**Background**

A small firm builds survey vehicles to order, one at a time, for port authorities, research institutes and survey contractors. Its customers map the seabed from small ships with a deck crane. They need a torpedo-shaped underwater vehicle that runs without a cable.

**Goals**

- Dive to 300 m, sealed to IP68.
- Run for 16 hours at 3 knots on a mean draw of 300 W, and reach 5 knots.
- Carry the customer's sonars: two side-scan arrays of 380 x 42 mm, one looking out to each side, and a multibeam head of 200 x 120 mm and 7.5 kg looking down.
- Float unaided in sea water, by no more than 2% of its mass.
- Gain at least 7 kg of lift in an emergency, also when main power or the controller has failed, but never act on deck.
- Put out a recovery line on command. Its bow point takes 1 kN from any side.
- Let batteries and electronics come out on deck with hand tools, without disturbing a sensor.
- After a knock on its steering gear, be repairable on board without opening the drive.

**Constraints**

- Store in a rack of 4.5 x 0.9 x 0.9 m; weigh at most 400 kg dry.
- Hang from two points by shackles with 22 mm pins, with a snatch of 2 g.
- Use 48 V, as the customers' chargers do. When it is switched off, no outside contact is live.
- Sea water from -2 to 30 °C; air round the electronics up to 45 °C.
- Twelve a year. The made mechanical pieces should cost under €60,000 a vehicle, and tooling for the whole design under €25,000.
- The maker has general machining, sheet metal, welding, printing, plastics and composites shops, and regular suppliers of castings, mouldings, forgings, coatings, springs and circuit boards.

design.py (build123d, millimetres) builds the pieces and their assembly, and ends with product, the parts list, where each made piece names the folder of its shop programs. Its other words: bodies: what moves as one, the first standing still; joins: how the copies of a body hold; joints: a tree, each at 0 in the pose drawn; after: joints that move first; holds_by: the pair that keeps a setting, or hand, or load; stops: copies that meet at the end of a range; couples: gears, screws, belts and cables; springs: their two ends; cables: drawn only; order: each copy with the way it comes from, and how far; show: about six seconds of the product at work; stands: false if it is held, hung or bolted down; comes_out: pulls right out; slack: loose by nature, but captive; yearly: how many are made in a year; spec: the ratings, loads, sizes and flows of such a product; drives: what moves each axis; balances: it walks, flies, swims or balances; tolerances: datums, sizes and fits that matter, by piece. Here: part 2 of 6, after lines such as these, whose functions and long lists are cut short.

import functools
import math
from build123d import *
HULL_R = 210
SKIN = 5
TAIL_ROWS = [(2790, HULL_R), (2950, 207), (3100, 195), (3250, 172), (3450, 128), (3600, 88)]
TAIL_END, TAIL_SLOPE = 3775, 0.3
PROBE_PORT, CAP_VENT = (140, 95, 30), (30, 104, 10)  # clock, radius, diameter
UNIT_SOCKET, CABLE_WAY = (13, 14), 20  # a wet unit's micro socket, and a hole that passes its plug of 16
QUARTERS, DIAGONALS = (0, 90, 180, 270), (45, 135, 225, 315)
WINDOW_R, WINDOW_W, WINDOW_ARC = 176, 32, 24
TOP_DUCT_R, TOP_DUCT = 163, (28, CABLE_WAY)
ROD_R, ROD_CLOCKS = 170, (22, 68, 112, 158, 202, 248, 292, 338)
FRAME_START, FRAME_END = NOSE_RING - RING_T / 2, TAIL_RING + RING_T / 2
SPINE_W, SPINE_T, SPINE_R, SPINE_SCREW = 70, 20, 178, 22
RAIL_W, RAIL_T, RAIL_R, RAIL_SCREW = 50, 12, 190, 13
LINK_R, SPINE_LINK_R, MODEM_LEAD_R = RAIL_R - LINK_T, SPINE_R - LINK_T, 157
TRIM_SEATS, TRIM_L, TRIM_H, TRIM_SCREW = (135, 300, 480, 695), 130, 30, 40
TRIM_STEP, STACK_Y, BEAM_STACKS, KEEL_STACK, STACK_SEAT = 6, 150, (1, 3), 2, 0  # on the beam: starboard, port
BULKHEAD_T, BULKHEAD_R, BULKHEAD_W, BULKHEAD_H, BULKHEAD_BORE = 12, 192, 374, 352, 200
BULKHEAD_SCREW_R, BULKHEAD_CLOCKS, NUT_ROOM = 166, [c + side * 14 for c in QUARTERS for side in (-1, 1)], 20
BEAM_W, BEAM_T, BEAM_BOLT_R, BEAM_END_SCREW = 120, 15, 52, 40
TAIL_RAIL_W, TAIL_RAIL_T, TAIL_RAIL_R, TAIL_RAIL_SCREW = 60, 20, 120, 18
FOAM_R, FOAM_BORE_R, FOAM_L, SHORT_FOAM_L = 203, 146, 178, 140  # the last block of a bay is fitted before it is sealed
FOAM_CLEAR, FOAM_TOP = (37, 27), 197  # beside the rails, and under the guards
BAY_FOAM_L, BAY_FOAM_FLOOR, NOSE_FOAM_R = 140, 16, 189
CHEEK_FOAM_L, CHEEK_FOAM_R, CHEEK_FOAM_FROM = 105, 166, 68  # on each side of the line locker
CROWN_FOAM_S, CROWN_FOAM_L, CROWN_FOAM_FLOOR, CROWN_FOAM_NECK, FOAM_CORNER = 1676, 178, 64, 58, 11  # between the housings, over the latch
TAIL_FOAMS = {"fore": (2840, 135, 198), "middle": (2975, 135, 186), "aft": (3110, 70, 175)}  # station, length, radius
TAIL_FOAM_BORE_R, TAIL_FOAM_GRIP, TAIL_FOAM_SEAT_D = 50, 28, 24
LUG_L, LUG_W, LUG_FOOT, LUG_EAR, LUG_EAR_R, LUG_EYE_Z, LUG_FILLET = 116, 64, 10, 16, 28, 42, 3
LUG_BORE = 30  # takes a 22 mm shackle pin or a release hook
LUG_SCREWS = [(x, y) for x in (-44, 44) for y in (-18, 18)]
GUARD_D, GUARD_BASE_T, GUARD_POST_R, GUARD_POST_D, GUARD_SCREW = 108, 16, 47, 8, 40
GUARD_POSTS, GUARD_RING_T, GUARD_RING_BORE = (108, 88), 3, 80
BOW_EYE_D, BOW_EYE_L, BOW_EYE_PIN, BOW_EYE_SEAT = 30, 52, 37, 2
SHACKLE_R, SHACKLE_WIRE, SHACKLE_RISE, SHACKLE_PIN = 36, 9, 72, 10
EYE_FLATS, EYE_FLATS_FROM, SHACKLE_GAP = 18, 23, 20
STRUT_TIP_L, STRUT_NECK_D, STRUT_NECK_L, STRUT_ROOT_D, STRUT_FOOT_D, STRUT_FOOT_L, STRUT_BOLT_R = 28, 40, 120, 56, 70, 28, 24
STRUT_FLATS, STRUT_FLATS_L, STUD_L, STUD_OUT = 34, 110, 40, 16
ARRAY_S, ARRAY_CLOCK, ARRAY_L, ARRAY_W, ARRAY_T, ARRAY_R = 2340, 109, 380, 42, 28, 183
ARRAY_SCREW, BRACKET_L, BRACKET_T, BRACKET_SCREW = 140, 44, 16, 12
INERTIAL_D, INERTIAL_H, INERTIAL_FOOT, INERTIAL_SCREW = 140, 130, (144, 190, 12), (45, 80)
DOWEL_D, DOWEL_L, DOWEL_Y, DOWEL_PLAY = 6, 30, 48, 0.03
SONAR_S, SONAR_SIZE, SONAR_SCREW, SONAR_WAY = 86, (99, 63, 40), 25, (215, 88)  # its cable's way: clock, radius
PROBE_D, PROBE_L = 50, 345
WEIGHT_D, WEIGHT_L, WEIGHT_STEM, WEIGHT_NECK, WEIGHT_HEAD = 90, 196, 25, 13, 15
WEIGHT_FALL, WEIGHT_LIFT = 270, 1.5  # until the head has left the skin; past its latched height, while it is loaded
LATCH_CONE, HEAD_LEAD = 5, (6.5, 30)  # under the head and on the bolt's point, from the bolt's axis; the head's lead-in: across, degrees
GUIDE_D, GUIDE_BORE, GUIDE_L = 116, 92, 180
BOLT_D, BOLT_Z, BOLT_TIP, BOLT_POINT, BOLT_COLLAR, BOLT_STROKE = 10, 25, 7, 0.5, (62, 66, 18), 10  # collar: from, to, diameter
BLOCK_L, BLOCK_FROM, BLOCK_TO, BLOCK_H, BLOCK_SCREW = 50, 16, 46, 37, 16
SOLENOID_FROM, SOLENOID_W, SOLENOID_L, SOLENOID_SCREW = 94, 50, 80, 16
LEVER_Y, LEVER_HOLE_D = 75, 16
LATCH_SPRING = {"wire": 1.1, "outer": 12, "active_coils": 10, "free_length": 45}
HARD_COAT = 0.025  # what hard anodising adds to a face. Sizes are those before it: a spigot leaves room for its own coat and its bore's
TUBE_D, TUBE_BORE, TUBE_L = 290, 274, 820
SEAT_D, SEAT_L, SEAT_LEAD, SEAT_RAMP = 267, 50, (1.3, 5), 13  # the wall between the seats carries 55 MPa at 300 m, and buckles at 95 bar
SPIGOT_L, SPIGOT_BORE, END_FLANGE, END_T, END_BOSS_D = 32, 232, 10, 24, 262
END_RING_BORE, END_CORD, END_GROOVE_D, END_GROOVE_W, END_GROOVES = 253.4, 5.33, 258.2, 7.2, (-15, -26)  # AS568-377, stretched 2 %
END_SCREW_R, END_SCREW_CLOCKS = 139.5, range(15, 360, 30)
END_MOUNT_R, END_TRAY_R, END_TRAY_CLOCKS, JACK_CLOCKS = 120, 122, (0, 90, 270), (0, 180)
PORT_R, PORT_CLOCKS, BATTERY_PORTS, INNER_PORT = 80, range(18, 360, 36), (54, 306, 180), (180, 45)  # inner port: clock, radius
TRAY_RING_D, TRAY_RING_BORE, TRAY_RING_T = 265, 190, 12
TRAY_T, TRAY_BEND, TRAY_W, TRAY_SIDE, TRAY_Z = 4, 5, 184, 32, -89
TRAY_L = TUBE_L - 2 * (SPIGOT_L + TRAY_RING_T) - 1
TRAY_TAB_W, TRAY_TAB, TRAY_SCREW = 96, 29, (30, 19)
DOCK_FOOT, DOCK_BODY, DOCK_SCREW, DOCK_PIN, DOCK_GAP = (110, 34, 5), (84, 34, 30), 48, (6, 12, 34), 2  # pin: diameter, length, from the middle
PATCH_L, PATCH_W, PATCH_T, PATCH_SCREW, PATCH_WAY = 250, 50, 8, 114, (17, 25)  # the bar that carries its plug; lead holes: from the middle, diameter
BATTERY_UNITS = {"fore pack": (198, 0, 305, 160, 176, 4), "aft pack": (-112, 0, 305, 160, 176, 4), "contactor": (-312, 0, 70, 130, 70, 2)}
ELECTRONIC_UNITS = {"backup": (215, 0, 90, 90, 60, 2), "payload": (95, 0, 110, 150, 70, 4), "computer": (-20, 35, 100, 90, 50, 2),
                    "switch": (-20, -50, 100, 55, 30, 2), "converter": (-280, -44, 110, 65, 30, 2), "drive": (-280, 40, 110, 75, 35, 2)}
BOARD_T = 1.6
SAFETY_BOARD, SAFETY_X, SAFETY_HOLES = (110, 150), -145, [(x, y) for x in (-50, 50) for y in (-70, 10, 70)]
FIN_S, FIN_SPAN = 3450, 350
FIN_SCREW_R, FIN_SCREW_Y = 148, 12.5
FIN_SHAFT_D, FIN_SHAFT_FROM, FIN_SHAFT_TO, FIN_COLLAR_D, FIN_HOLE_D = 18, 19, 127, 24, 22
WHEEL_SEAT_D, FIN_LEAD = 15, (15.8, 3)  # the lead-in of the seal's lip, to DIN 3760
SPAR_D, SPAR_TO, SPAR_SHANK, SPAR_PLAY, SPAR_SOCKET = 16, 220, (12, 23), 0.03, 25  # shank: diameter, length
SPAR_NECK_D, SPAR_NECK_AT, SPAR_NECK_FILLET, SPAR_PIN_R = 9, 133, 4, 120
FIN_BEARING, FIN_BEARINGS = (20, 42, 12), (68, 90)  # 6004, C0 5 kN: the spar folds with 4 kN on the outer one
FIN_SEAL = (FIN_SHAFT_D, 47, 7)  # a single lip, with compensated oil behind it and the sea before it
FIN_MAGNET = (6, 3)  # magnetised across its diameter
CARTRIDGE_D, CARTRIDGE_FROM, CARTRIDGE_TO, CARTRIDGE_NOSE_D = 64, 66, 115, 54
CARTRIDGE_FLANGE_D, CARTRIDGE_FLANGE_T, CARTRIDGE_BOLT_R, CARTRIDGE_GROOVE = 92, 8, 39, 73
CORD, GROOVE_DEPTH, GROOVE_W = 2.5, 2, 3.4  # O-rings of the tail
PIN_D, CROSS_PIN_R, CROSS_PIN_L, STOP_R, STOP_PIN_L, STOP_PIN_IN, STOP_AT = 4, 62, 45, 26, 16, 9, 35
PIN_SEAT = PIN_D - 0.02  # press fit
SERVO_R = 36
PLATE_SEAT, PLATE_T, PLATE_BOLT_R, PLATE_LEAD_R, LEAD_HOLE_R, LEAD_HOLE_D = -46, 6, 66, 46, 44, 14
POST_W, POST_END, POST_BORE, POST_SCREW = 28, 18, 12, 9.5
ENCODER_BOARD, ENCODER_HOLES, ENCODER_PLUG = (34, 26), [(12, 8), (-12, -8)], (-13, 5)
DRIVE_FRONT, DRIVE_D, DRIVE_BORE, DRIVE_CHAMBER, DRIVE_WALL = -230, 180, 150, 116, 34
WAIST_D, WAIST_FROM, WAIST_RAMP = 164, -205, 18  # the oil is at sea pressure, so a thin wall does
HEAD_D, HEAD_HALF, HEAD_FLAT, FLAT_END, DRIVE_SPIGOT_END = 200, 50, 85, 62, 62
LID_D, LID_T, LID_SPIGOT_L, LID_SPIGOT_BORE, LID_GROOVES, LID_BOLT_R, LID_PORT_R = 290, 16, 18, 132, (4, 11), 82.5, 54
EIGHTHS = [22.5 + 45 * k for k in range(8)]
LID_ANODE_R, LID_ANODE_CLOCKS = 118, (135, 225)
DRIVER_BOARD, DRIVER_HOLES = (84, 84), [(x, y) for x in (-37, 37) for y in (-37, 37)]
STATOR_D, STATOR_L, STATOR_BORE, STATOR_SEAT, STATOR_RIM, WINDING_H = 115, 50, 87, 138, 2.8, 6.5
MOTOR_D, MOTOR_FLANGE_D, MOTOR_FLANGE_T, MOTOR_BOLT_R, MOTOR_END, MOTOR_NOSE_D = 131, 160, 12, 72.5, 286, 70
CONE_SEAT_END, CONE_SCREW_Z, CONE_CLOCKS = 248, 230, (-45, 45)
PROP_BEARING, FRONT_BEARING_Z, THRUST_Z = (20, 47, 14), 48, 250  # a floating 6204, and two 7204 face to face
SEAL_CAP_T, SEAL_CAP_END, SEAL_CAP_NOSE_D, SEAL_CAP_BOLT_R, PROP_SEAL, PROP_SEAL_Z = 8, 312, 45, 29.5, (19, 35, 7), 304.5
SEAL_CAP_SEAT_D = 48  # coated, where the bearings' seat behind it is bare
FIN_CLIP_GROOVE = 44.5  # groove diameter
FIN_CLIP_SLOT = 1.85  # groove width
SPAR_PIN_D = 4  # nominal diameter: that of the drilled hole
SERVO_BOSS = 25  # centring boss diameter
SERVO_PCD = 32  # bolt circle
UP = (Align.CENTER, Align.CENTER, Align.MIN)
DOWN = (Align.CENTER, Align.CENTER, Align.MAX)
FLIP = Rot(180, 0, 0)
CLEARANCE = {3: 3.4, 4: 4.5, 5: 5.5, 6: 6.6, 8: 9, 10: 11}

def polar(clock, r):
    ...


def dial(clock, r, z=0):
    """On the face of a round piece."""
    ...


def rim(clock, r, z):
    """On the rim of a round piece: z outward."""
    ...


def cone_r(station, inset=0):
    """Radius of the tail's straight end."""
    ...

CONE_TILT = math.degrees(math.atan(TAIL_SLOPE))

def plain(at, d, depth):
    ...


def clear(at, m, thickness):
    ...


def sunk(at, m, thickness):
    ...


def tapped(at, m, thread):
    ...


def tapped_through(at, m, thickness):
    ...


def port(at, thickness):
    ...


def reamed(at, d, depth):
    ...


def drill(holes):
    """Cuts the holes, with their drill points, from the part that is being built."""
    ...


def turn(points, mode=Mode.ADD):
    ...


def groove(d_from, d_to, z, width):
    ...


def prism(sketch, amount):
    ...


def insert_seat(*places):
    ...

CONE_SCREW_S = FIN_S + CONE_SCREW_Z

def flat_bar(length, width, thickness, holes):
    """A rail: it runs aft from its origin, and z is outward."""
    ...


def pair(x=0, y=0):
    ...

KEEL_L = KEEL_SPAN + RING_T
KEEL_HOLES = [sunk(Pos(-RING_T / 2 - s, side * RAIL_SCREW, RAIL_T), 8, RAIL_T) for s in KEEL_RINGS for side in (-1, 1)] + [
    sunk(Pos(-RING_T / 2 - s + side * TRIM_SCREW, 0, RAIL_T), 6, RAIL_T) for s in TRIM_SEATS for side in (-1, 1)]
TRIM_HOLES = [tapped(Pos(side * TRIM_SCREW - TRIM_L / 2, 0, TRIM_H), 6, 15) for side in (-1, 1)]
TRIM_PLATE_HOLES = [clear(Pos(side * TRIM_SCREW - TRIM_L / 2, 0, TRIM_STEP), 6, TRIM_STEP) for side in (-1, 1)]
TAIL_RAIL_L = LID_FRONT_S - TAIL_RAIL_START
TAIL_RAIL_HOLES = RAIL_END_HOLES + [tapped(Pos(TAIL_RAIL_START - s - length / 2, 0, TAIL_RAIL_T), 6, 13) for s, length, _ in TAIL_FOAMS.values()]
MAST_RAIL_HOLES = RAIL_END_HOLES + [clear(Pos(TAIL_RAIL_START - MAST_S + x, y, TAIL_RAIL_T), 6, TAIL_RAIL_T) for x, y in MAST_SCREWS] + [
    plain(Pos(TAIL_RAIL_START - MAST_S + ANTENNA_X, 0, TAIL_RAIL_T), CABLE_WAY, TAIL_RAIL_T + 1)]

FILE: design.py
def make_keel_rail():
    return flat_bar(KEEL_L, RAIL_W, RAIL_T, KEEL_HOLES)


def make_trim_weight():
    return flat_bar(TRIM_L, RAIL_W, TRIM_H, TRIM_HOLES)


def make_trim_plate():
    return flat_bar(TRIM_L, RAIL_W, TRIM_STEP, TRIM_PLATE_HOLES)


def make_tail_rail():
    return flat_bar(TAIL_RAIL_L, TAIL_RAIL_W, TAIL_RAIL_T, TAIL_RAIL_HOLES)


def make_mast_rail():
    return flat_bar(TAIL_RAIL_L, TAIL_RAIL_W, TAIL_RAIL_T, MAST_RAIL_HOLES)


# Cross beams lie between the side rails, the latch's between their links: x forward, y to port, top face at z = 0.
BEAM_BOLTS = [dial(c, BEAM_BOLT_R) for c in DIAGONALS]
BLOCK_SCREWS = [Pos(side * BLOCK_SCREW, (BLOCK_FROM + BLOCK_TO) / 2, 0) for side in (-1, 1)]
SOLENOID_SCREWS = [Pos(side * SOLENOID_SCREW, SOLENOID_FROM + SOLENOID_L / 2, 0) for side in (-1, 1)]
BEAM_ANODES = [Pos(0, -y, 0) for y in (80, 125)]
STACK_STUDS = [Pos(x * TRIM_SCREW, y * STACK_Y, 0) for y in (-1, 1) for x in (-1, 1)]
INERTIAL_SCREWS = [Pos(x * INERTIAL_SCREW[0], y * INERTIAL_SCREW[1], 0) for y in (-1, 1) for x in (-1, 1)]
DOWELS = [Pos(x, y, 0) for x, y in pair(y=DOWEL_Y)]


def beam_end_holes(reach):
    return [tapped(Pos(x * BEAM_END_SCREW, y * reach, -BEAM_T / 2) * Rot(-90 * y, 0, 0), 6, 15) for x in (-1, 1) for y in (-1, 1)]


SENSOR_BEAM_HOLES = (beam_end_holes(RAIL_R) + [sunk(at, 6, BEAM_T) for at in BEAM_BOLTS] + [tapped_through(at, 6, BEAM_T) for at in STACK_STUDS + INERTIAL_SCREWS]
                     + [reamed(at, DOWEL_D - 0.02, BEAM_T + 2) for at in DOWELS])  # press fit
LATCH_BEAM_HOLES = (beam_end_holes(LINK_R) + [clear(at, 6, BEAM_T) for at in BEAM_BOLTS + SOLENOID_SCREWS] + [tapped_through(at, 6, BEAM_T) for at in BLOCK_SCREWS + BEAM_ANODES]
                    + [plain(Pos(0, 0, 0), WEIGHT_STEM, BEAM_T + 1), plain(Pos(0, LEVER_Y, 0), LEVER_HOLE_D, BEAM_T + 1)])


def cross_beam(reach, holes):
    with BuildPart() as beam:
        Box(BEAM_W, 2 * reach, BEAM_T, align=DOWN)
        drill(holes)
    return beam.part


def make_sensor_beam():
    return cross_beam(RAIL_R, SENSOR_BEAM_HOLES)


def make_latch_beam():
    return cross_beam(LINK_R, LATCH_BEAM_HOLES)


# Bulkheads lie with z = 0 on their ring frame.
def bulkhead_outline(bores):
    with BuildSketch() as outline:
        Circle(BULKHEAD_R)
        Rectangle(BULKHEAD_W, BULKHEAD_H, mode=Mode.INTERSECT)
        with Locations(*[polar(c, WINDOW_R + 24) for c in DIAGONALS]):  # cable ways
            Circle(44, mode=Mode.SUBTRACT)
        with Locations((0, TOP_DUCT_R + 10)):
            Circle(20, mode=Mode.SUBTRACT)
        for x, y, d in bores:
            with Locations((x, y)):
                Circle(d / 2, mode=Mode.SUBTRACT)
    return outline.sketch


BULKHEAD_BORES = [(0, 0, BULKHEAD_BORE), *[(*polar(c, ROD_R), NUT_ROOM) for c in ROD_CLOCKS]]
TAIL_RAIL_ENDS = [Rot(0, 0, -c) * Pos(side * TAIL_RAIL_SCREW, TAIL_RAIL_R + TAIL_RAIL_T / 2, 0) for c in QUARTERS for side in (-1, 1)]
BULKHEAD_SCREWS = [dial(c, BULKHEAD_SCREW_R, BULKHEAD_T) for c in BULKHEAD_CLOCKS]
BULKHEAD_HOLES = ([sunk(at, 8, BULKHEAD_T) for at in BULKHEAD_SCREWS] + [clear(dial(c, END_MOUNT_R, BULKHEAD_T), 8, BULKHEAD_T) for c in DIAGONALS]
                  + [sunk(at * FLIP, 8, BULKHEAD_T) for at in TAIL_RAIL_ENDS])
# The bow bulkhead faces forward, so its clock angles count the other way.
SONAR_DUCT, PROBE_SEAT = dial(-SONAR_WAY[0], SONAR_WAY[1], BULKHEAD_T), dial(-PROBE_PORT[0], PROBE_PORT[1], BULKHEAD_T)
PROBE_SCREWS, STRUT_BOLTS = [dial(c, 17) for c in (90, 270)], [dial(c, STRUT_BOLT_R) * FLIP for c in DIAGONALS]
BOW_ROD_CLOCKS = (68, 292)
BOW_BOLTS = [dial(c, ROD_R, BULKHEAD_T) for c in ROD_CLOCKS if c not in BOW_ROD_CLOCKS]
BOW_SENSOR_SCREWS = [PROBE_SEAT * at for at in PROBE_SCREWS]
BOW_BORES = [*[(*polar(c, 110), 60) for c in (-80, -40, 0, 40, 80)],
             *[(at.position.X, at.position.Y, d) for at, d in ((SONAR_DUCT, CABLE_WAY + 4), (PROBE_SEAT, CABLE_WAY))]]
BOW_HOLES = ([sunk(at, 8, BULKHEAD_T) for at in BOW_BOLTS] + [clear(dial(c, ROD_R, BULKHEAD_T), 8, BULKHEAD_T) for c in BOW_ROD_CLOCKS]
             + [clear(at, 6, BULKHEAD_T) for at in BOW_SENSOR_SCREWS] + [sunk(at, 10, BULKHEAD_T) for at in STRUT_BOLTS])


def make_bulkhead():
    with BuildPart() as plate:
        extrude(bulkhead_outline(BULKHEAD_BORES), BULKHEAD_T)
        drill(BULKHEAD_HOLES)
    return plate.part


def make_bow_bulkhead():
    with BuildPart() as plate:
        extrude(bulkhead_outline(BOW_BORES), BULKHEAD_T)
        drill(BOW_HOLES)
    return plate.part


FOAM_ROD_HOLE = 10


def flank_foam_outline():
    with BuildSketch() as outline:
        Circle(FOAM_R)
        Circle(FOAM_BORE_R, mode=Mode.SUBTRACT)
        with Locations(FOAM_CLEAR):
            Rectangle(FOAM_R, FOAM_TOP - FOAM_CLEAR[1], align=(Align.MIN, Align.MIN), mode=Mode.INTERSECT)
        with Locations(polar(45, WINDOW_R)):
            Circle(WINDOW_W / 2, mode=Mode.SUBTRACT)  # cable duct
        with Locations(*[polar(c, ROD_R) for c in ROD_CLOCKS[:2]]):
            Circle(FOAM_ROD_HOLE / 2, mode=Mode.SUBTRACT)
    return outline.sketch


def sensor_bay_outline():
    with BuildSketch() as outline:
        Circle(FOAM_R)
        with Locations((0, BAY_FOAM_FLOOR)):
            Rectangle(2 * RAIL_R - 4, SPINE_R - 2 - BAY_FOAM_FLOOR, align=(Align.CENTER, Align.MIN), mode=Mode.INTERSECT)
        with Locations(*[polar(c, ROD_R) for c in BOW_ROD_CLOCKS]):
            Circle(FOAM_ROD_HOLE / 2, mode=Mode.SUBTRACT)
    return outline.sketch


def bay_foam_outline():
    with BuildSketch() as outline:
        add(sensor_bay_outline())
        with Locations(*[polar(c, ROD_R + 10) for c in (-22, 22)]):  # room for nuts
            Circle(22, mode=Mode.SUBTRACT)
    return outline.sketch


def arch_foam_outline():
    """Over the inertial unit's case, and over its foot and screws."""
    with BuildSketch() as outline:
        add(sensor_bay_outline())
        for width, height in ((INERTIAL_D, INERTIAL_H), (INERTIAL_FOOT[1], INERTIAL_FOOT[2] + 6)):
            RectangleRounded(width + 8, BEAM_T + 2 * height + 10, FOAM_CORNER, mode=Mode.SUBTRACT)
    return outline.sketch


def crown_foam_outline():
    with BuildSketch() as outline:
        Circle(FOAM_BORE_R - 2)
        Rectangle(CROWN_FOAM_NECK, SPINE_LINK_R, align=(Align.CENTER, Align.MIN))
        split(bisect_by=Plane.XZ.offset(-CROWN_FOAM_FLOOR), keep=Keep.BOTTOM)
        fillet(outline.vertices().group_by(Axis.Y)[1], FOAM_CORNER)
        with Locations((0, SPINE_LINK_R)):
            SlotCenterToCenter(2 * (SPINE_LINK_R - MODEM_LEAD_R), 2 * FOAM_CORNER, rotation=90, mode=Mode.SUBTRACT)  # cable duct
    return outline.sketch


def cheek_foam_outline():
    with BuildSketch() as outline:
        Circle(CHEEK_FOAM_R)
        split(bisect_by=Plane.YZ.offset(CHEEK_FOAM_FROM))
        with Locations(polar(*PROBE_PORT[:2])):
            Circle(PROBE_D / 2 + 2, mode=Mode.SUBTRACT)
        with Locations(polar(BOW_ROD_CLOCKS[0], ROD_R)):
            Circle(15, mode=Mode.SUBTRACT)  # room for a nut and its spanner
    return outline.sketch


def nose_foam_outline():
    with BuildSketch() as outline:
        Circle(NOSE_FOAM_R)
        Circle(STRUT_FOOT_D / 2 + 1, mode=Mode.SUBTRACT)
        for seat, d in ((SONAR_DUCT, CABLE_WAY), (PROBE_SEAT, PROBE_D)):
            with Locations((seat.position.X, seat.position.Y)):
                Circle(d / 2 + 2, mode=Mode.SUBTRACT)
        with Locations(*[polar(c, ROD_R) for c in BOW_ROD_CLOCKS]):
            Circle(FOAM_ROD_HOLE / 2, mode=Mode.SUBTRACT)
    return outline.sketch


def tail_foam_outline(name):
    """One side's half. It comes off sideways, which lays plugs, bolts and anodes open."""
    wide, outer = TAIL_RAIL_W / 2 + 2, TAIL_RAIL_R + TAIL_RAIL_T
    with BuildSketch() as outline:
        Circle(TAIL_FOAMS[name][2])
        Circle(TAIL_FOAM_BORE_R, mode=Mode.SUBTRACT)
        with Locations((1, 0)):
            Rectangle(HULL_R, 2 * HULL_R, align=(Align.MIN, Align.CENTER), mode=Mode.INTERSECT)
        Rectangle(2 * wide, HULL_R, align=(Align.CENTER, Align.MIN), mode=Mode.SUBTRACT)  # open for the mast
        Rectangle(2 * outer, 2 * wide, mode=Mode.SUBTRACT)  # over the side rail
        with Locations((outer - FOAM_CORNER, wide), (outer - FOAM_CORNER, -wide)):
            Circle(FOAM_CORNER, mode=Mode.SUBTRACT)  # the cutter's corners lie beside the rail
        with Locations((0, -TAIL_RAIL_R - TAIL_RAIL_T / 2)):
            SlotCenterToCenter(TAIL_RAIL_W, TAIL_RAIL_T + 2, mode=Mode.SUBTRACT)  # round the lower rail
    return outline.sketch


def tail_foam_seat(name):
    return rim(90, TAIL_RAIL_R + TAIL_RAIL_T + TAIL_FOAM_GRIP, TAIL_FOAMS[name][1] / 2)


def tail_foam(name):
    outline, seat = tail_foam_outline(name), tail_foam_seat(name)
    with BuildPart() as block:
        extrude(outline, TAIL_FOAMS[name][1], dir=(0, 0, 1))
        with Locations(seat):
            Cylinder(TAIL_FOAM_SEAT_D / 2, HULL_R, align=UP, mode=Mode.SUBTRACT)
        drill([clear(seat, 6, TAIL_FOAM_GRIP)])
    return block.part


def make_flank_foam():
    return prism(flank_foam_outline(), FOAM_L)


def make_short_foam():
    return prism(flank_foam_outline(), SHORT_FOAM_L)


def make_bay_foam():
    return prism(bay_foam_outline(), BAY_FOAM_L)


def make_arch_foam():
    return prism(arch_foam_outline(), BAY_FOAM_L)


def make_cheek_foam():
    return prism(cheek_foam_outline(), CHEEK_FOAM_L)


def make_crown_foam():
    return prism(crown_foam_outline(), CROWN_FOAM_L)


def make_nose_foam():
    return prism(nose_foam_outline(), BAY_FOAM_L)


def make_fore_tail_foam():
    return tail_foam("fore")


def make_middle_tail_foam():
    return tail_foam("middle")


def make_aft_tail_foam():
    return tail_foam("aft")


# ================================================================ fittings
LUG_HOLES = [sunk(Pos(x, y, LUG_FOOT), 10, LUG_FOOT) for x, y in LUG_SCREWS]
LUG_ROOT_R = 11


def lug_outline():
    """Seen from the side: x along the hull, y up."""
    with BuildSketch() as outline:
        Rectangle(LUG_L, LUG_FOOT, align=(Align.CENTER, Align.MIN))
        Rectangle(2 * LUG_EAR_R, LUG_EYE_Z, align=(Align.CENTER, Align.MIN))
        fillet([v for v in outline.vertices() if abs(abs(v.X) - LUG_EAR_R) + abs(v.Y - LUG_FOOT) < 0.01], LUG_ROOT_R)
        with Locations((0, LUG_EYE_Z)):
            Circle(LUG_EAR_R)
            Circle(LUG_BORE / 2, mode=Mode.SUBTRACT)
    return outline.sketch


def make_lifting_eye():
    with BuildPart() as lug:
        with BuildSketch(Plane.YZ) as tee:
            Rectangle(LUG_W, LUG_FOOT, align=(Align.CENTER, Align.MIN))
            Rectangle(LUG_EAR, LUG_EYE_Z + LUG_EAR_R + 1, align=(Align.CENTER, Align.MIN))
            fillet([v for v in tee.vertices() if abs(abs(v.X) - LUG_EAR / 2) + abs(v.Y - LUG_FOOT) < 0.01], LUG_FILLET)
        extrude(amount=LUG_L / 2, both=True)
        extrude(Plane.XZ * lug_outline(), LUG_W, both=True, mode=Mode.INTERSECT)
        drill(LUG_HOLES)
    return lug.part


GUARD_BASE_OUTSIDE = [(GUARD_D / 2, 0), (GUARD_D / 2, GUARD_BASE_T - 1), (GUARD_D / 2 - 1, GUARD_BASE_T)]
GUARD_BASE_HOLES = ([port(Pos(0, 0, GUARD_BASE_T), GUARD_BASE_T)] + [sunk(Pos(side * GUARD_SCREW, 0, GUARD_BASE_T), 6, GUARD_BASE_T) for side in (-1, 1)]
                    + [sunk(dial(c, GUARD_POST_R) * FLIP, 5, GUARD_BASE_T) for c in DIAGONALS])


def make_guard_base():
    with BuildPart() as base:
        turn([(0, 0), *GUARD_BASE_OUTSIDE, (0, GUARD_BASE_T)])
        drill(GUARD_BASE_HOLES)
    return base.part


def guard_post_holes(length):
    return [tapped(Pos(0, 0, length), 5, 11), tapped(FLIP, 5, 11)]


def guard_post(length):
    with BuildPart() as post:
        Cylinder(GUARD_POST_D / 2, length, align=UP)
        drill(guard_post_holes(length))
    return post.part


def make_long_guard_post():
    return guard_post(GUARD_POSTS[0])


def make_short_guard_post():
    return guard_post(GUARD_POSTS[1])


def guard_ring_outline():
    with BuildSketch() as outline:
        Circle(GUARD_D / 2)
        Circle(GUARD_RING_BORE / 2, mode=Mode.SUBTRACT)
        with PolarLocations(GUARD_POST_R, 4, 45):
            Circle(CLEARANCE[5] / 2, mode=Mode.SUBTRACT)
    return outline.sketch


def make_guard_ring():
    return prism(guard_ring_outline(), GUARD_RING_T)


BOW_EYE_OUTSIDE = [(BOW_EYE_D / 2, 0), (BOW_EYE_D / 2, BOW_EYE_L - 6), (BOW_EYE_D / 2 - 6, BOW_EYE_L)]
EYE_SET_Z, EYE_SET_L = 10, 6  # a set screw keeps a twisting line from unscrewing the eye
BOW_EYE_HOLES = [tapped(FLIP, 16, 19), plain(Pos(EYE_FLATS / 2, 0, BOW_EYE_PIN) * Rot(0, 90, 0), SHACKLE_PIN + 0.5, EYE_FLATS + 1), tapped(rim(180, BOW_EYE_D / 2, EYE_SET_Z), 5, 9)]


def make_bow_eye():
    with BuildPart() as eye:
        turn([(0, 0), *BOW_EYE_OUTSIDE, (0, BOW_EYE_L)])
        with Locations(*[(side * (EYE_FLATS + BOW_EYE_D) / 2, 0, EYE_FLATS_FROM) for side in (-1, 1)]):
            Box(BOW_EYE_D, 2 * BOW_EYE_D, BOW_EYE_L, align=UP, mode=Mode.SUBTRACT)  # flats for the shackle's jaw
        drill(BOW_EYE_HOLES)
    return eye.part


STRUT_START = FRAME_START - BULKHEAD_T
STRUT_L = STRUT_START - BOW_EYE_SEAT
STRUT_STEP = STRUT_L - STRUT_TIP_L
STRUT_OUTSIDE = [(BOW_EYE_D / 2 - 0.5, STRUT_L), (BOW_EYE_D / 2, STRUT_L - 0.5), (BOW_EYE_D / 2, STRUT_STEP), (STRUT_NECK_D / 2, STRUT_STEP - 8), (STRUT_NECK_D / 2, STRUT_STEP - STRUT_NECK_L),
                 (STRUT_ROOT_D / 2, STRUT_FOOT_L + 12), (STRUT_FOOT_D / 2, STRUT_FOOT_L), (STRUT_FOOT_D / 2, 0)]
SONAR_SCREWS = [rim(0, STRUT_FLATS / 2, STRUT_START - SONAR_S + side * SONAR_SCREW) for side in (-1, 1)]
STRUT_HOLES = [tapped(Pos(0, 0, STRUT_L), 16, STUD_L - STUD_OUT + 3), *[tapped(at, 10, 21) for at in STRUT_BOLTS], *[clear(at, 6, STRUT_FLATS) for at in SONAR_SCREWS]]


def make_bow_strut():
    """Carries the bow eye and the obstacle sonar on the bow bulkhead; z forward"""
    with BuildPart() as strut:
        turn([(0, STRUT_L), *STRUT_OUTSIDE, (0, 0)])
        with Locations(*[(0, side * (STRUT_FLATS + STRUT_NECK_D) / 2, STRUT_STEP) for side in (-1, 1)]):
            Box(STRUT_NECK_D, STRUT_NECK_D, STRUT_FLATS_L, align=DOWN, mode=Mode.SUBTRACT)
        drill(STRUT_HOLES)
    return strut.part


ARRAY_SEAT = Rot(ARRAY_CLOCK - 90, 0, 0) * Pos(0, 0, ARRAY_R)
BRACKET_INSERTS = [Pos(side * BRACKET_SCREW, 0, RAIL_R) for side in (-1, 1)] + [ARRAY_SEAT]


def make_array_bracket():
    """Isolates a side-scan array from the side rail; z outward from the hull's axis"""
    lean = math.radians(ARRAY_CLOCK - 90)
    knee = (RAIL_R * math.cos(lean) - ARRAY_R) / math.sin(lean)
    toe = [(ARRAY_SEAT * Pos(0, -16, z)).position for z in (0, -BRACKET_T)]
    with BuildPart() as bracket:
        with BuildSketch(Plane.YZ):
            Polygon((20, RAIL_R), (knee, RAIL_R), *[(p.Y, p.Z) for p in toe], (knee + 3, RAIL_R - BRACKET_T), (20, RAIL_R - BRACKET_T), align=None)
        extrude(amount=BRACKET_L / 2, both=True)
        insert_seat(*BRACKET_INSERTS)
    return bracket.part


# ================================================================ emergency weight; z = 0 is the top of the latch beam
# The latch holds without power: the spring keeps the bolt under the head with 17 N, and the cone is flat enough to lock itself. The bolt has a bonded
# PTFE coat, so that it slides under the head and in its block when the solenoid pulls it from under the hanging weight. The solenoid's coil is fed
# through a pressure switch that closes 2.5 m down, so nothing lets go on deck or under the crane, and nothing has to be armed by hand.
# The weight is pushed up from below, on a handle that screws into its foot: its head throws the bolt back with 30 N, and the bolt snaps in under it.
# To take it out on deck, a screwdriver through the hole in the beam levers the collar back.
WEIGHT_TOP, WEIGHT_STEM_R, CONE_RISE = -BEAM_T - WEIGHT_LIFT, WEIGHT_STEM / 2 - 0.5, math.tan(math.radians(LATCH_CONE))
NECK_FROM, NECK_TO = BOLT_Z - BOLT_D / 2 - WEIGHT_LIFT - 1.5, BOLT_Z + BOLT_D / 2 - BOLT_POINT - (BOLT_TIP - WEIGHT_NECK / 2) * CONE_RISE
HEAD_UNDER = NECK_TO + (WEIGHT_STEM_R - WEIGHT_NECK / 2) * CONE_RISE
HEAD_TOP, HEAD_LEAD_L = HEAD_UNDER + WEIGHT_HEAD, HEAD_LEAD[0] / math.tan(math.radians(HEAD_LEAD[1]))
HANDLE_HOLE = tapped(Pos(0, 0, WEIGHT_TOP - WEIGHT_L) * FLIP, 10, 20)
WEIGHT_OUTSIDE = [(WEIGHT_STEM_R - HEAD_LEAD[0], HEAD_TOP), (WEIGHT_STEM_R, HEAD_TOP - HEAD_LEAD_L), (WEIGHT_STEM_R, WEIGHT_TOP),
                  (WEIGHT_D / 2 - 1.5, WEIGHT_TOP), (WEIGHT_D / 2, WEIGHT_TOP - 1.5), (WEIGHT_D / 2, WEIGHT_TOP - WEIGHT_L)]


def make_drop_weight():
    with BuildPart() as weight:
        turn([(0, HEAD_TOP), *WEIGHT_OUTSIDE, (0, WEIGHT_TOP - WEIGHT_L)])
        turn([(WEIGHT_NECK / 2, NECK_FROM), (WEIGHT_STEM_R + 1, NECK_FROM), (WEIGHT_STEM_R + 1, HEAD_UNDER + CONE_RISE), (WEIGHT_NECK / 2, NECK_TO)], Mode.SUBTRACT)
        drill([HANDLE_HOLE])
    return weight.part


GUIDE_HOLES = [tapped(at, 6, 18) for at in BEAM_BOLTS]
GUIDE_INSIDE = [(GUIDE_BORE / 2 + 3, -GUIDE_L), (GUIDE_BORE / 2, 3 - GUIDE_L), (GUIDE_BORE / 2, 0)]


def make_weight_guide():
    with BuildPart() as guide:
        turn([*GUIDE_INSIDE, (GUIDE_D / 2, 0), (GUIDE_D / 2, -GUIDE_L)])
        drill(GUIDE_HOLES)
    return guide.part


BLOCK_HOLES = [plain(Pos(0, BLOCK_TO, BOLT_Z) * Rot(-90, 0, 0), BOLT_D + 0.3, BLOCK_TO - BLOCK_FROM + 3)] + [clear(Pos(0, 0, BLOCK_H) * at, 6, BLOCK_H) for at in BLOCK_SCREWS]


def make_latch_block():
    with BuildPart() as block:
        with Locations((0, BLOCK_FROM, 0)):
            Box(BLOCK_L, BLOCK_TO - BLOCK_FROM, BLOCK_H, align=(Align.CENTER, Align.MIN, Align.MIN))
        drill(BLOCK_HOLES)
    return block.part


BOLT_AXIS = Pos(0, 0, BOLT_Z) * Rot(-90, 0, 0)
BOLT_OUTSIDE = [(BOLT_D / 2 - BOLT_POINT, BOLT_TIP), (BOLT_D / 2, BOLT_TIP + BOLT_POINT / CONE_RISE), (BOLT_D / 2, BOLT_COLLAR[0]), (BOLT_COLLAR[2] / 2, BOLT_COLLAR[0]), (BOLT_COLLAR[2] / 2, BOLT_COLLAR[1])]
BOLT_HOLES = [tapped(Pos(0, 0, BOLT_COLLAR[1]), 5, 10)]


def make_latch_bolt():
    with BuildPart() as bolt:
        turn([(0, BOLT_TIP), *BOLT_OUTSIDE, (0, BOLT_COLLAR[1])])
        drill(BOLT_HOLES)
    return bolt.part


SPRING_FITTED = SOLENOID_FROM - BOLT_COLLAR[1]


def make_latch_spring():
    return tube(LATCH_SPRING["outer"] - 2 * LATCH_SPRING["wire"], LATCH_SPRING["outer"], SPRING_FITTED)


# ================================================================ pressure housings
TUBE_SEAT = [(SEAT_D / 2 + SEAT_LEAD[0], TUBE_L / 2), (SEAT_D / 2, TUBE_L / 2 - SEAT_LEAD[1]), (SEAT_D / 2, TUBE_L / 2 - SEAT_L), (TUBE_BORE / 2, TUBE_L / 2 - SEAT_L - SEAT_RAMP)]
TUBE_HOLES = [tapped(end * dial(c, END_SCREW_R, TUBE_L / 2), 6, 17) for end in (Pos(0, 0, 0), FLIP) for c in END_SCREW_CLOCKS]


def make_pressure_tube():
    with BuildPart() as shell:
        turn([(TUBE_D / 2, TUBE_L / 2), *TUBE_SEAT, *[(r, -z) for r, z in TUBE_SEAT[::-1]], (TUBE_D / 2, -TUBE_L / 2)])
        drill(TUBE_HOLES)
    return shell.part


# An end cap seats on the tube at z = 0; its spigot has 0.08 of play at least, as coated. Two screws in the flange's threads jack it off.
# Each cap has an anode, and the cap screws, on bare seats, bond the tube to it.
SPIGOT_R = SEAT_D / 2 - 2 * HARD_COAT - 0.04
END_SPIGOT = [(SPIGOT_R - 1, -SPIGOT_L), (SPIGOT_R, 2 - SPIGOT_L), (SPIGOT_R, 0), (TUBE_D / 2 - 0.5, 0), (TUBE_D / 2, 0.5), (TUBE_D / 2, END_FLANGE - 0.5)]
END_BOSS = [(END_BOSS_D / 2 - 1, END_T), (END_BOSS_D / 2, END_T - 1), (END_BOSS_D / 2, END_FLANGE), (TUBE_D / 2 - 0.5, END_FLANGE), END_SPIGOT[-1]]
END_RECESS = [(SPIGOT_BORE / 2, -SPIGOT_L), (SPIGOT_BORE / 2, -3), (SPIGOT_BORE / 2 - 3, 0), (0, 0)]


def end_cap_holes(ports):
    return ([clear(dial(c, END_SCREW_R, END_FLANGE), 6, END_FLANGE) for c in END_SCREW_CLOCKS] + [tapped(dial(c, END_MOUNT_R, END_T), 8, 15) for c in DIAGONALS]
            + [tapped(dial(c, END_TRAY_R, -SPIGOT_L) * FLIP, 5, 10) for c in END_TRAY_CLOCKS] + [port(dial(c, PORT_R, END_T), END_T) for c in ports]
            + [tapped_through(dial(c, END_SCREW_R, END_FLANGE), 6, END_FLANGE) for c in JACK_CLOCKS] + [tapped(Pos(0, 0, END_T), 6, 13)])

DOCK_SCREWS = [Pos(x, y, 0) for x, y in pair(DOCK_SCREW)]
BATTERY_CAP_HOLES = end_cap_holes(BATTERY_PORTS)
CONNECTOR_CAP_HOLES = end_cap_holes(PORT_CLOCKS) + [port(dial(*INNER_PORT, END_T), END_T)] + [tapped(at * FLIP, 5, 10) for at in DOCK_SCREWS]


def end_cap(holes):
    with BuildPart() as cap:
        turn([*END_RECESS[::-1], *END_SPIGOT, *END_BOSS[-2::-1], (0, END_T)])
        for z in END_GROOVES:
            groove(END_GROOVE_D, SEAT_D, z, END_GROOVE_W)
        drill(holes)
    return cap.part


def make_connector_cap():
    return end_cap(CONNECTOR_CAP_HOLES)


def make_battery_cap():
    return end_cap(BATTERY_CAP_HOLES)


TRAY_TAB_HOLES = [tapped_through(Pos(side * TRAY_SCREW[0], TRAY_Z - TRAY_SCREW[1], TRAY_RING_T), 5, TRAY_RING_T) for side in (-1, 1)]
PATCH_SCREWS = [Pos(x, y, 0) for x, y in pair(PATCH_SCREW)]
TRAY_RING_HOLES = TRAY_TAB_HOLES + [tapped_through(Pos(0, 0, TRAY_RING_T) * at, 5, TRAY_RING_T) for at in PATCH_SCREWS]
TRAY_FLANGE_HOLES = TRAY_TAB_HOLES + [clear(dial(c, END_TRAY_R, TRAY_RING_T), 5, TRAY_RING_T) for c in END_TRAY_CLOCKS]


def tray_ring_outline():
    with BuildSketch() as outline:
        Circle(TRAY_RING_D / 2)
        Circle(TRAY_RING_BORE / 2, mode=Mode.SUBTRACT)
    return outline.sketch


def tray_end(holes):
    with BuildPart() as ring:
        extrude(tray_ring_outline(), TRAY_RING_T)
        drill(holes)
    return ring.part


def make_tray_ring():
    """Slides in the tube, at the tray's far end."""
    return tray_end(TRAY_RING_HOLES)


def make_tray_flange():
    """Holds the tray on its cap, and leads its heat there."""
    return tray_end(TRAY_FLANGE_HOLES)


PATCH_WAYS = {name: Pos(x, y, 0) for name, (x, y) in zip(("power", "signal"), pair(PATCH_WAY[0]))}
PATCH_HOLES = ([clear(Pos(0, 0, PATCH_T) * at, 5, PATCH_T) for at in PATCH_SCREWS + DOCK_SCREWS]
               + [plain(Pos(0, 0, PATCH_T) * at, PATCH_WAY[1], PATCH_T + 1) for at in PATCH_WAYS.values()])


def make_plug_bracket():
    """Lies across the tray ring, with z = 0 on it."""
    with BuildPart() as bar:
        Box(PATCH_L, PATCH_W, PATCH_T, align=UP)
        drill(PATCH_HOLES)
    return bar.part


def unit_feet(unit):
    """Screws in the base of a boxed unit: at four corners, or at two."""
    _, _, length, width, _, screws = unit
    return [(x * (length / 2 - 14), y * (width / 2 - 14)) for x, y in ((1, 1), (-1, -1), (1, -1), (-1, 1))[:screws]]


def tray_feet(units):
    return [(unit[0] + x, unit[1] + y) for unit in units.values() for x, y in unit_feet(unit)]


TRAY_FLAT = (TRAY_L - 2 * (TRAY_BEND + TRAY_T), TRAY_W - 2 * (TRAY_BEND + TRAY_T))
STANDOFF_HOLES = [tapped_through(Pos(SAFETY_X + x, y, TRAY_T), 3, TRAY_T) for x, y in SAFETY_HOLES]
TRAY_TAB_SCREWS = [Pos(end * (TRAY_L / 2 - TRAY_T), side * TRAY_SCREW[0], -TRAY_SCREW[1]) * Rot(0, -90 * end, 0) for end in (-1, 1) for side in (-1, 1)]


def tray(units, holes):
    """A channel with a tab bent down at each end; its underside lies on z = 0."""
    with BuildPart() as sheet:
        with BuildSketch(Plane.YZ) as channel:
            Rectangle(TRAY_W, TRAY_SIDE, align=(Align.CENTER, Align.MIN))
            fillet(channel.vertices().group_by(Axis.Y)[0], TRAY_BEND + TRAY_T)
            with Locations((0, TRAY_T)):
                RectangleRounded(TRAY_W - 2 * TRAY_T, 2 * TRAY_SIDE, TRAY_BEND, align=(Align.CENTER, Align.MIN), mode=Mode.SUBTRACT)
        extrude(amount=TRAY_FLAT[0] / 2, both=True)
        with BuildSketch(Plane.XZ) as tabs:
            with Locations((0, TRAY_T)):
                Rectangle(TRAY_L, TRAY_TAB + TRAY_T, align=(Align.CENTER, Align.MAX))
            fillet(tabs.vertices().group_by(Axis.Y)[-1], TRAY_BEND + TRAY_T)
            RectangleRounded(TRAY_L - 2 * TRAY_T, 2 * TRAY_TAB, TRAY_BEND, align=(Align.CENTER, Align.MAX), mode=Mode.SUBTRACT)
        extrude(amount=TRAY_TAB_W / 2, both=True)
        drill([clear(Pos(x, y, TRAY_T), 5, TRAY_T) for x, y in tray_feet(units)] + [clear(at, 5, TRAY_T) for at in TRAY_TAB_SCREWS] + holes)
    return sheet.part


def make_battery_tray():
    return tray(BATTERY_UNITS, [])


def make_electronics_tray():
    return tray(ELECTRONIC_UNITS, STANDOFF_HOLES)


def bare_board(size, holes, d):
    with BuildPart() as board:
        with BuildSketch():
            RectangleRounded(*size, 2)
            with Locations(*holes):
                Circle(d / 2, mode=Mode.SUBTRACT)
        extrude(amount=BOARD_T)
    return board.part


def make_safety_board():
    return bare_board(SAFETY_BOARD, SAFETY_HOLES, 3.2)


def make_fin_driver_board():
    return bare_board(DRIVER_BOARD, DRIVER_HOLES, 3.2)


def make_fin_encoder_board():
    return bare_board(ENCODER_BOARD, ENCODER_HOLES, 2.7)


# ================================================================ tail drive
DRIVE_FRONT_OUTSIDE = [(DRIVE_D / 2 - 0.5, DRIVE_FRONT), (DRIVE_D / 2, DRIVE_FRONT + 0.5), (DRIVE_D / 2, -HEAD_HALF - 10), (HEAD_D / 2, -HEAD_HALF)]
DRIVE_WAIST = [(DRIVE_D / 2, WAIST_FROM), (WAIST_D / 2, WAIST_FROM + WAIST_RAMP), (WAIST_D / 2, -HEAD_HALF - 10 - (DRIVE_D - WAIST_D) / 2), DRIVE_FRONT_OUTSIDE[-2]]
DRIVE_SPIGOT_R = STATOR_D / 2 - HARD_COAT
DRIVE_AFT_OUTSIDE = [(DRIVE_SPIGOT_R - 1, DRIVE_SPIGOT_END), (DRIVE_SPIGOT_R, DRIVE_SPIGOT_END - 2), (DRIVE_SPIGOT_R, HEAD_HALF), (HEAD_D / 2 - 1, HEAD_HALF),
                     (HEAD_D / 2, HEAD_HALF - 1), (HEAD_D / 2, -HEAD_HALF)]
DRIVE_INSIDE = [(DRIVE_BORE / 2 + 0.8, DRIVE_FRONT), (DRIVE_BORE / 2, DRIVE_FRONT + 3), (DRIVE_BORE / 2, PLATE_SEAT), (DRIVE_CHAMBER / 2, PLATE_SEAT),
                (DRIVE_CHAMBER / 2, DRIVE_WALL), (PROP_BEARING[1] / 2, DRIVE_WALL)]
DRIVE_BEARING_SEAT = [(PROP_BEARING[1] / 2 + 0.5, DRIVE_SPIGOT_END), (PROP_BEARING[1] / 2, DRIVE_SPIGOT_END - 0.5), (PROP_BEARING[1] / 2, DRIVE_WALL)]
DRIVE_GROOVE_Z, LEAD_CLOCKS, CARTRIDGE_BORE_FLOOR = HEAD_HALF + 4, (135, 315), 44
CARTRIDGE_BOLTS = [dial(c, CARTRIDGE_BOLT_R) for c in DIAGONALS]
DRIVE_HOLES = ([tapped(dial(c, LID_BOLT_R, DRIVE_FRONT) * FLIP, 6, 16) for c in EIGHTHS] + [tapped(dial(c, MOTOR_BOLT_R, HEAD_HALF), 6, 15) for c in DIAGONALS]
               + [tapped(dial(c, PLATE_BOLT_R, PLATE_SEAT) * FLIP, 5, 12) for c in DIAGONALS]
               + [plain(dial(c, LEAD_HOLE_R, DRIVE_SPIGOT_END), LEAD_HOLE_D, DRIVE_SPIGOT_END - DRIVE_WALL + 1) for c in LEAD_CLOCKS])


def seat_holes(clock):
    return [tapped(rim(clock, HEAD_FLAT, 0) * at, 5, 10) for at in CARTRIDGE_BOLTS]


def make_tail_housing():
    with BuildPart() as housing:
        turn([*DRIVE_FRONT_OUTSIDE[:2], *DRIVE_WAIST[:-1], *DRIVE_AFT_OUTSIDE[::-1], *DRIVE_BEARING_SEAT, *DRIVE_INSIDE[-2::-1]])
        groove(STATOR_D - 2 * GROOVE_DEPTH, STATOR_D + 1, DRIVE_GROOVE_Z, GROOVE_W)
        with Locations(*[rim(c, HEAD_FLAT, 0) for c in QUARTERS]):
            Box(HEAD_D, 2 * FLAT_END, 20, align=UP, mode=Mode.SUBTRACT)  # seats of the fin cartridges
            Cylinder(CARTRIDGE_D / 2, HEAD_FLAT - CARTRIDGE_BORE_FLOOR, align=DOWN, mode=Mode.SUBTRACT)
            Cone(CARTRIDGE_D / 2, CARTRIDGE_D / 2 + 1, 1.73, align=DOWN, mode=Mode.SUBTRACT)  # lead-in for the O-ring
        drill(DRIVE_HOLES + [hole for c in QUARTERS for hole in seat_holes(c)])
    return housing.part


# The lid seats on the housing at z = 0 and carries the drive on the tail rails. Lid, cartridges and motor housing each have two jacking threads.
LID_SPIGOT_R = DRIVE_BORE / 2 - 2 * HARD_COAT - 0.03
LID_OUTSIDE = [(LID_SPIGOT_R - 1, LID_SPIGOT_L), (LID_SPIGOT_R, LID_SPIGOT_L - 2), (LID_SPIGOT_R, 0), (LID_D / 2 - 0.5, 0), (LID_D / 2, -0.5), (LID_D / 2, -LID_T)]
LID_RECESS = [(LID_SPIGOT_BORE / 2, LID_SPIGOT_L), (LID_SPIGOT_BORE / 2, 0), (0, 0)]
LID_PORTS = {name: dial(c, LID_PORT_R, -LID_T) * FLIP for name, c in zip(("valve", "thruster", "fill", "control"), QUARTERS)} | {"compensator": Pos(0, 0, -LID_T) * FLIP}
LID_ANODES = [dial(c, LID_ANODE_R, -LID_T) * FLIP for c in LID_ANODE_CLOCKS]
LID_HOLES = ([clear(dial(c, LID_BOLT_R, -LID_T) * FLIP, 6, LID_T) for c in EIGHTHS] + [clear(at, 8, LID_T) for at in TAIL_RAIL_ENDS]
             + [port(at, LID_T) for at in LID_PORTS.values()] + [tapped(Pos(x, y, 0), 3, 7) for x, y in DRIVER_HOLES] + [tapped_through(at, 6, LID_T) for at in LID_ANODES]
             + [tapped_through(dial(c, LID_BOLT_R, -LID_T) * FLIP, 6, LID_T) for c in JACK_CLOCKS])


def make_tail_lid():
    with BuildPart() as lid:
        turn([*LID_RECESS[::-1], *LID_OUTSIDE, (0, -LID_T)])
        for z in LID_GROOVES:
            groove(DRIVE_BORE - 2 * GROOVE_DEPTH, DRIVE_BORE + 1, z, GROOVE_W)
        drill(LID_HOLES)
    return lid.part


SERVO_SEATS = [Rot(0, 0, -c) * Pos(0, SERVO_R, 0) * Rot(0, 0, 90) for c in QUARTERS]
SERVO_BOLTS = [dial(c, SERVO_PCD / 2) for c in DIAGONALS]
POST_SCREWS = [(POST_SCREW, POST_SCREW), (-POST_SCREW, -POST_SCREW)]
PLATE_D, PLATE_CHAMFER = DRIVE_BORE - 2 * HARD_COAT - 0.1, 0.5
PLATE_HOLES = ([clear(Pos(0, 0, PLATE_T) * seat * at, 4, PLATE_T) for seat in SERVO_SEATS for at in SERVO_BOLTS]
               + [clear(dial(c, PLATE_BOLT_R, PLATE_T), 5, PLATE_T) for c in DIAGONALS] + [clear(Pos(x, y, PLATE_T), 3, PLATE_T) for x, y in POST_SCREWS])


def servo_plate_outline():
    with BuildSketch() as outline:
        Circle(PLATE_D / 2)
        Circle(POST_BORE / 2, mode=Mode.SUBTRACT)
        with PolarLocations(SERVO_R, 4):
            Circle(SERVO_BOSS / 2 + 0.05, mode=Mode.SUBTRACT)
        with PolarLocations(PLATE_LEAD_R, 4, 45):
            Circle(LEAD_HOLE_D / 2, mode=Mode.SUBTRACT)
    return outline.sketch


def make_servo_plate():
    with BuildPart() as plate:
        extrude(servo_plate_outline(), PLATE_T)
        chamfer(plate.faces().sort_by(Axis.Z)[-1].outer_wire().edges(), PLATE_CHAMFER)
        drill(PLATE_HOLES)
    return plate.part


ENCODER_SEATS = [rim(c, POST_W / 2, 0) * Rot(0, 0, 90) for c in QUARTERS]


def make_encoder_post():
    with BuildPart() as post:
        with BuildSketch(Plane.XY.offset(PLATE_SEAT)):
            Rectangle(POST_W, POST_W)
            Circle(POST_BORE / 2, mode=Mode.SUBTRACT)
        extrude(amount=POST_END - PLATE_SEAT)
        with Locations(*[(x, y, PLATE_SEAT) for x, y in POST_SCREWS]):
            Cylinder(1.15, 10, align=UP, mode=Mode.SUBTRACT)
        with Locations(*[seat * Pos(x, y, 0) for seat in ENCODER_SEATS for x, y in ENCODER_HOLES]):
            Cylinder(0.85, 6.5, align=DOWN, mode=Mode.SUBTRACT)
    return post.part


# Cartridge and fin shaft: z outward from the hull's axis, x forward.
CARTRIDGE_R, FLANGE_TOP = CARTRIDGE_D / 2 - 2 * HARD_COAT - 0.025, HEAD_FLAT + CARTRIDGE_FLANGE_T
CARTRIDGE_PILOT = [(CARTRIDGE_R - 0.6, CARTRIDGE_FROM), (CARTRIDGE_R, CARTRIDGE_FROM + 1.5), (CARTRIDGE_R, HEAD_FLAT), (CARTRIDGE_FLANGE_D / 2, HEAD_FLAT), (CARTRIDGE_FLANGE_D / 2, FLANGE_TOP)]
CARTRIDGE_NOSE = [(CARTRIDGE_NOSE_D / 2 - 2, CARTRIDGE_TO), (CARTRIDGE_NOSE_D / 2, CARTRIDGE_TO - 2), (CARTRIDGE_NOSE_D / 2, FLANGE_TOP), (CARTRIDGE_FLANGE_D / 2, FLANGE_TOP)]
FIN_CLIP_R, FIN_SEAL_R, FIN_SHOULDER_R = FIN_BEARINGS[1] + FIN_BEARING[2], CARTRIDGE_TO - FIN_SEAL[2], FIN_BEARING[1] / 2 - 2.5
# The bearings are tight on the shaft and slide into an H7 bore, so no fitting force passes through their balls.
CARTRIDGE_INSIDE = [(FIN_SEAL[1] / 2 + 0.4, CARTRIDGE_TO), (FIN_SEAL[1] / 2, CARTRIDGE_TO - 1), (FIN_SEAL[1] / 2, FIN_SEAL_R), (FIN_BEARING[1] / 2 + 0.5, FIN_SEAL_R),
                    (FIN_BEARING[1] / 2, FIN_SEAL_R - 0.5), (FIN_BEARING[1] / 2, FIN_BEARINGS[0]), (FIN_SHOULDER_R, FIN_BEARINGS[0]), (FIN_SHOULDER_R, CARTRIDGE_FROM)]
STOP_PINS = [dial(90 + side * (STOP_AT + math.degrees(math.asin(PIN_D / STOP_R))), STOP_R, CARTRIDGE_FROM) * FLIP for side in (-1, 1)]
CARTRIDGE_HOLES = ([clear(Pos(0, 0, FLANGE_TOP) * at, 5, CARTRIDGE_FLANGE_T) for at in CARTRIDGE_BOLTS] + [reamed(at, PIN_SEAT, STOP_PIN_IN + 2) for at in STOP_PINS]
                   + [tapped_through(dial(c, CARTRIDGE_BOLT_R, FLANGE_TOP), 5, CARTRIDGE_FLANGE_T) for c in JACK_CLOCKS])


def make_fin_cartridge():
    with BuildPart() as cartridge:
        turn([*CARTRIDGE_PILOT, *CARTRIDGE_NOSE[-2::-1], *CARTRIDGE_INSIDE])
        groove(CARTRIDGE_D - 2 * GROOVE_DEPTH, CARTRIDGE_D + 1, CARTRIDGE_GROOVE, GROOVE_W)
        groove(FIN_BEARING[1] - 1, FIN_CLIP_GROOVE, FIN_CLIP_R, FIN_CLIP_SLOT)
        drill(CARTRIDGE_HOLES)
    return cartridge.part


FIN_COLLAR = (FIN_BEARINGS[0] + FIN_BEARING[2], FIN_BEARINGS[1])
FIN_SEAT_R = FIN_BEARING[0] / 2
SPACER_D, SPACER_L = FIN_BEARING[1] - 0.1, FIN_COLLAR[1] - FIN_COLLAR[0] - 0.1  # between the outer rings, with end play
FIN_SHAFT_INNER = [(WHEEL_SEAT_D / 2 - 0.5, FIN_SHAFT_FROM), (WHEEL_SEAT_D / 2, FIN_SHAFT_FROM + 0.5), (WHEEL_SEAT_D / 2, FIN_BEARINGS[0]), (FIN_SEAT_R - 0.5, FIN_BEARINGS[0]),
                   (FIN_SEAT_R, FIN_BEARINGS[0] + 0.5), (FIN_SEAT_R, FIN_COLLAR[0]), (FIN_COLLAR_D / 2, FIN_COLLAR[0])]
FIN_SHAFT_OUTER = [(FIN_LEAD[0] / 2, FIN_SHAFT_TO), (FIN_SHAFT_D / 2, FIN_SHAFT_TO - FIN_LEAD[1]),
                   (FIN_SHAFT_D / 2, FIN_CLIP_R + 4), (FIN_SEAT_R, FIN_CLIP_R + 1), (FIN_SEAT_R, FIN_COLLAR[1]), (FIN_COLLAR_D / 2, FIN_COLLAR[1])]
MAGNET_SEAT_D = FIN_MAGNET[0] + 0.1
SPAR_PIN_AT = Pos(FIN_SHAFT_D / 2, 0, SPAR_PIN_R) * Rot(0, 90, 0)
SPAR_PIN_HOLE = plain(SPAR_PIN_AT, SPAR_PIN_D, FIN_SHAFT_D + 1)
FIN_SHAFT_HOLES = [reamed(Pos(WHEEL_SEAT_D / 2, 0, CROSS_PIN_R) * Rot(0, 90, 0), PIN_SEAT, WHEEL_SEAT_D + 2), SPAR_PIN_HOLE,
                   reamed(Pos(0, 0, FIN_SHAFT_TO), SPAR_SHANK[0], SPAR_SOCKET)]
SHANK_R, SPAR_FROM = (SPAR_SHANK[0] - SPAR_PLAY) / 2, FIN_SHAFT_TO - SPAR_SHANK[1]
SPAR_INNER = [(SHANK_R - 0.5, SPAR_FROM), (SHANK_R, SPAR_FROM + 0.5), (SHANK_R, FIN_SHAFT_TO), (SPAR_D / 2, FIN_SHAFT_TO)]
SPAR_OUTER = [(SPAR_D / 2 - 1, SPAR_TO), (SPAR_D / 2, SPAR_TO - 3)]
SPAR_HOLES = [plain(Pos(SHANK_R, 0, SPAR_PIN_R) * Rot(0, 90, 0), SPAR_PIN_D, SPAR_SHANK[0] + 1), tapped_through(Pos(0, -SPAR_D / 2, FIN_SCREW_R) * Rot(90, 0, 0), 5, SPAR_D)]


def make_bearing_spacer():
    return tube(2 * FIN_SHOULDER_R, SPACER_D, SPACER_L)


def make_fin_shaft():
    """When the spar folds, the wall of its blind socket carries 175 MPa. The seal passes the pin's hole on a fitting sleeve."""
    with BuildPart() as shaft:
        turn([(0, FIN_SHAFT_FROM), *FIN_SHAFT_INNER, *FIN_SHAFT_OUTER[::-1], (0, FIN_SHAFT_TO)])
        with Locations((0, 0, FIN_SHAFT_FROM)):
            Cylinder(MAGNET_SEAT_D / 2, FIN_MAGNET[1], align=UP, mode=Mode.SUBTRACT)
        drill(FIN_SHAFT_HOLES)
    return shaft.part


def make_fin_spar():
    """A bent one is changed by driving out its pin, with the oil left in."""
    with BuildPart() as spar:
        turn([(0, SPAR_FROM), *SPAR_INNER, *SPAR_OUTER[::-1], (0, SPAR_TO)])
        with Locations((0, 0, SPAR_NECK_AT)):
            Torus(SPAR_NECK_D / 2 + SPAR_NECK_FILLET, SPAR_NECK_FILLET, mode=Mode.SUBTRACT)
        drill(SPAR_HOLES)
    return spar.part


CONE_SEAT_START = TAIL_ROWS[-1][0] - FIN_S + (cone_r(TAIL_ROWS[-1][0], SKIN) - MOTOR_D / 2) / TAIL_SLOPE
MOTOR_OUTSIDE = [(MOTOR_NOSE_D / 2 - 0.5, MOTOR_END), (MOTOR_NOSE_D / 2, MOTOR_END - 0.5), (MOTOR_NOSE_D / 2, CONE_SEAT_END), (cone_r(FIN_S + CONE_SEAT_END, SKIN), CONE_SEAT_END),
                 (MOTOR_D / 2, CONE_SEAT_START), (MOTOR_D / 2, HEAD_HALF + MOTOR_FLANGE_T), (MOTOR_FLANGE_D / 2, HEAD_HALF + MOTOR_FLANGE_T)]
STATOR_SEAT_R, WINDING_ROOM_R = STATOR_D / 2 + HARD_COAT + 0.025, STATOR_D / 2 - STATOR_RIM + 1
MOTOR_INSIDE = [(STATOR_SEAT_R + 0.6, HEAD_HALF), (STATOR_SEAT_R, HEAD_HALF + 2), (STATOR_SEAT_R, STATOR_SEAT), (WINDING_ROOM_R, STATOR_SEAT), (WINDING_ROOM_R, 180),
                (30, 215), (30, 236), (20, 236)]
THRUST_END = THRUST_Z + 2 * PROP_BEARING[2]
THRUST_SEAT = [(SEAL_CAP_SEAT_D / 2 + 0.5, MOTOR_END), (SEAL_CAP_SEAT_D / 2, MOTOR_END - 1.5), (SEAL_CAP_SEAT_D / 2, THRUST_END - 0.5), (PROP_BEARING[1] / 2, THRUST_END - 1.5),
               (PROP_BEARING[1] / 2, THRUST_Z), (20, THRUST_Z), (20, 236)]
MOTOR_HOLES = ([clear(dial(c, MOTOR_BOLT_R, HEAD_HALF) * FLIP, 6, MOTOR_FLANGE_T) for c in DIAGONALS] + [tapped(dial(c, SEAL_CAP_BOLT_R, MOTOR_END), 5, 10) for c in QUARTERS]
               + [tapped(rim(c + half, cone_r(CONE_SCREW_S, SKIN), CONE_SCREW_Z) * Rot(CONE_TILT, 0, 0), 6, 17) for half in (0, 180) for c in CONE_CLOCKS]
               + [tapped_through(dial(c, MOTOR_BOLT_R, HEAD_HALF) * FLIP, 6, MOTOR_FLANGE_T) for c in JACK_CLOCKS])
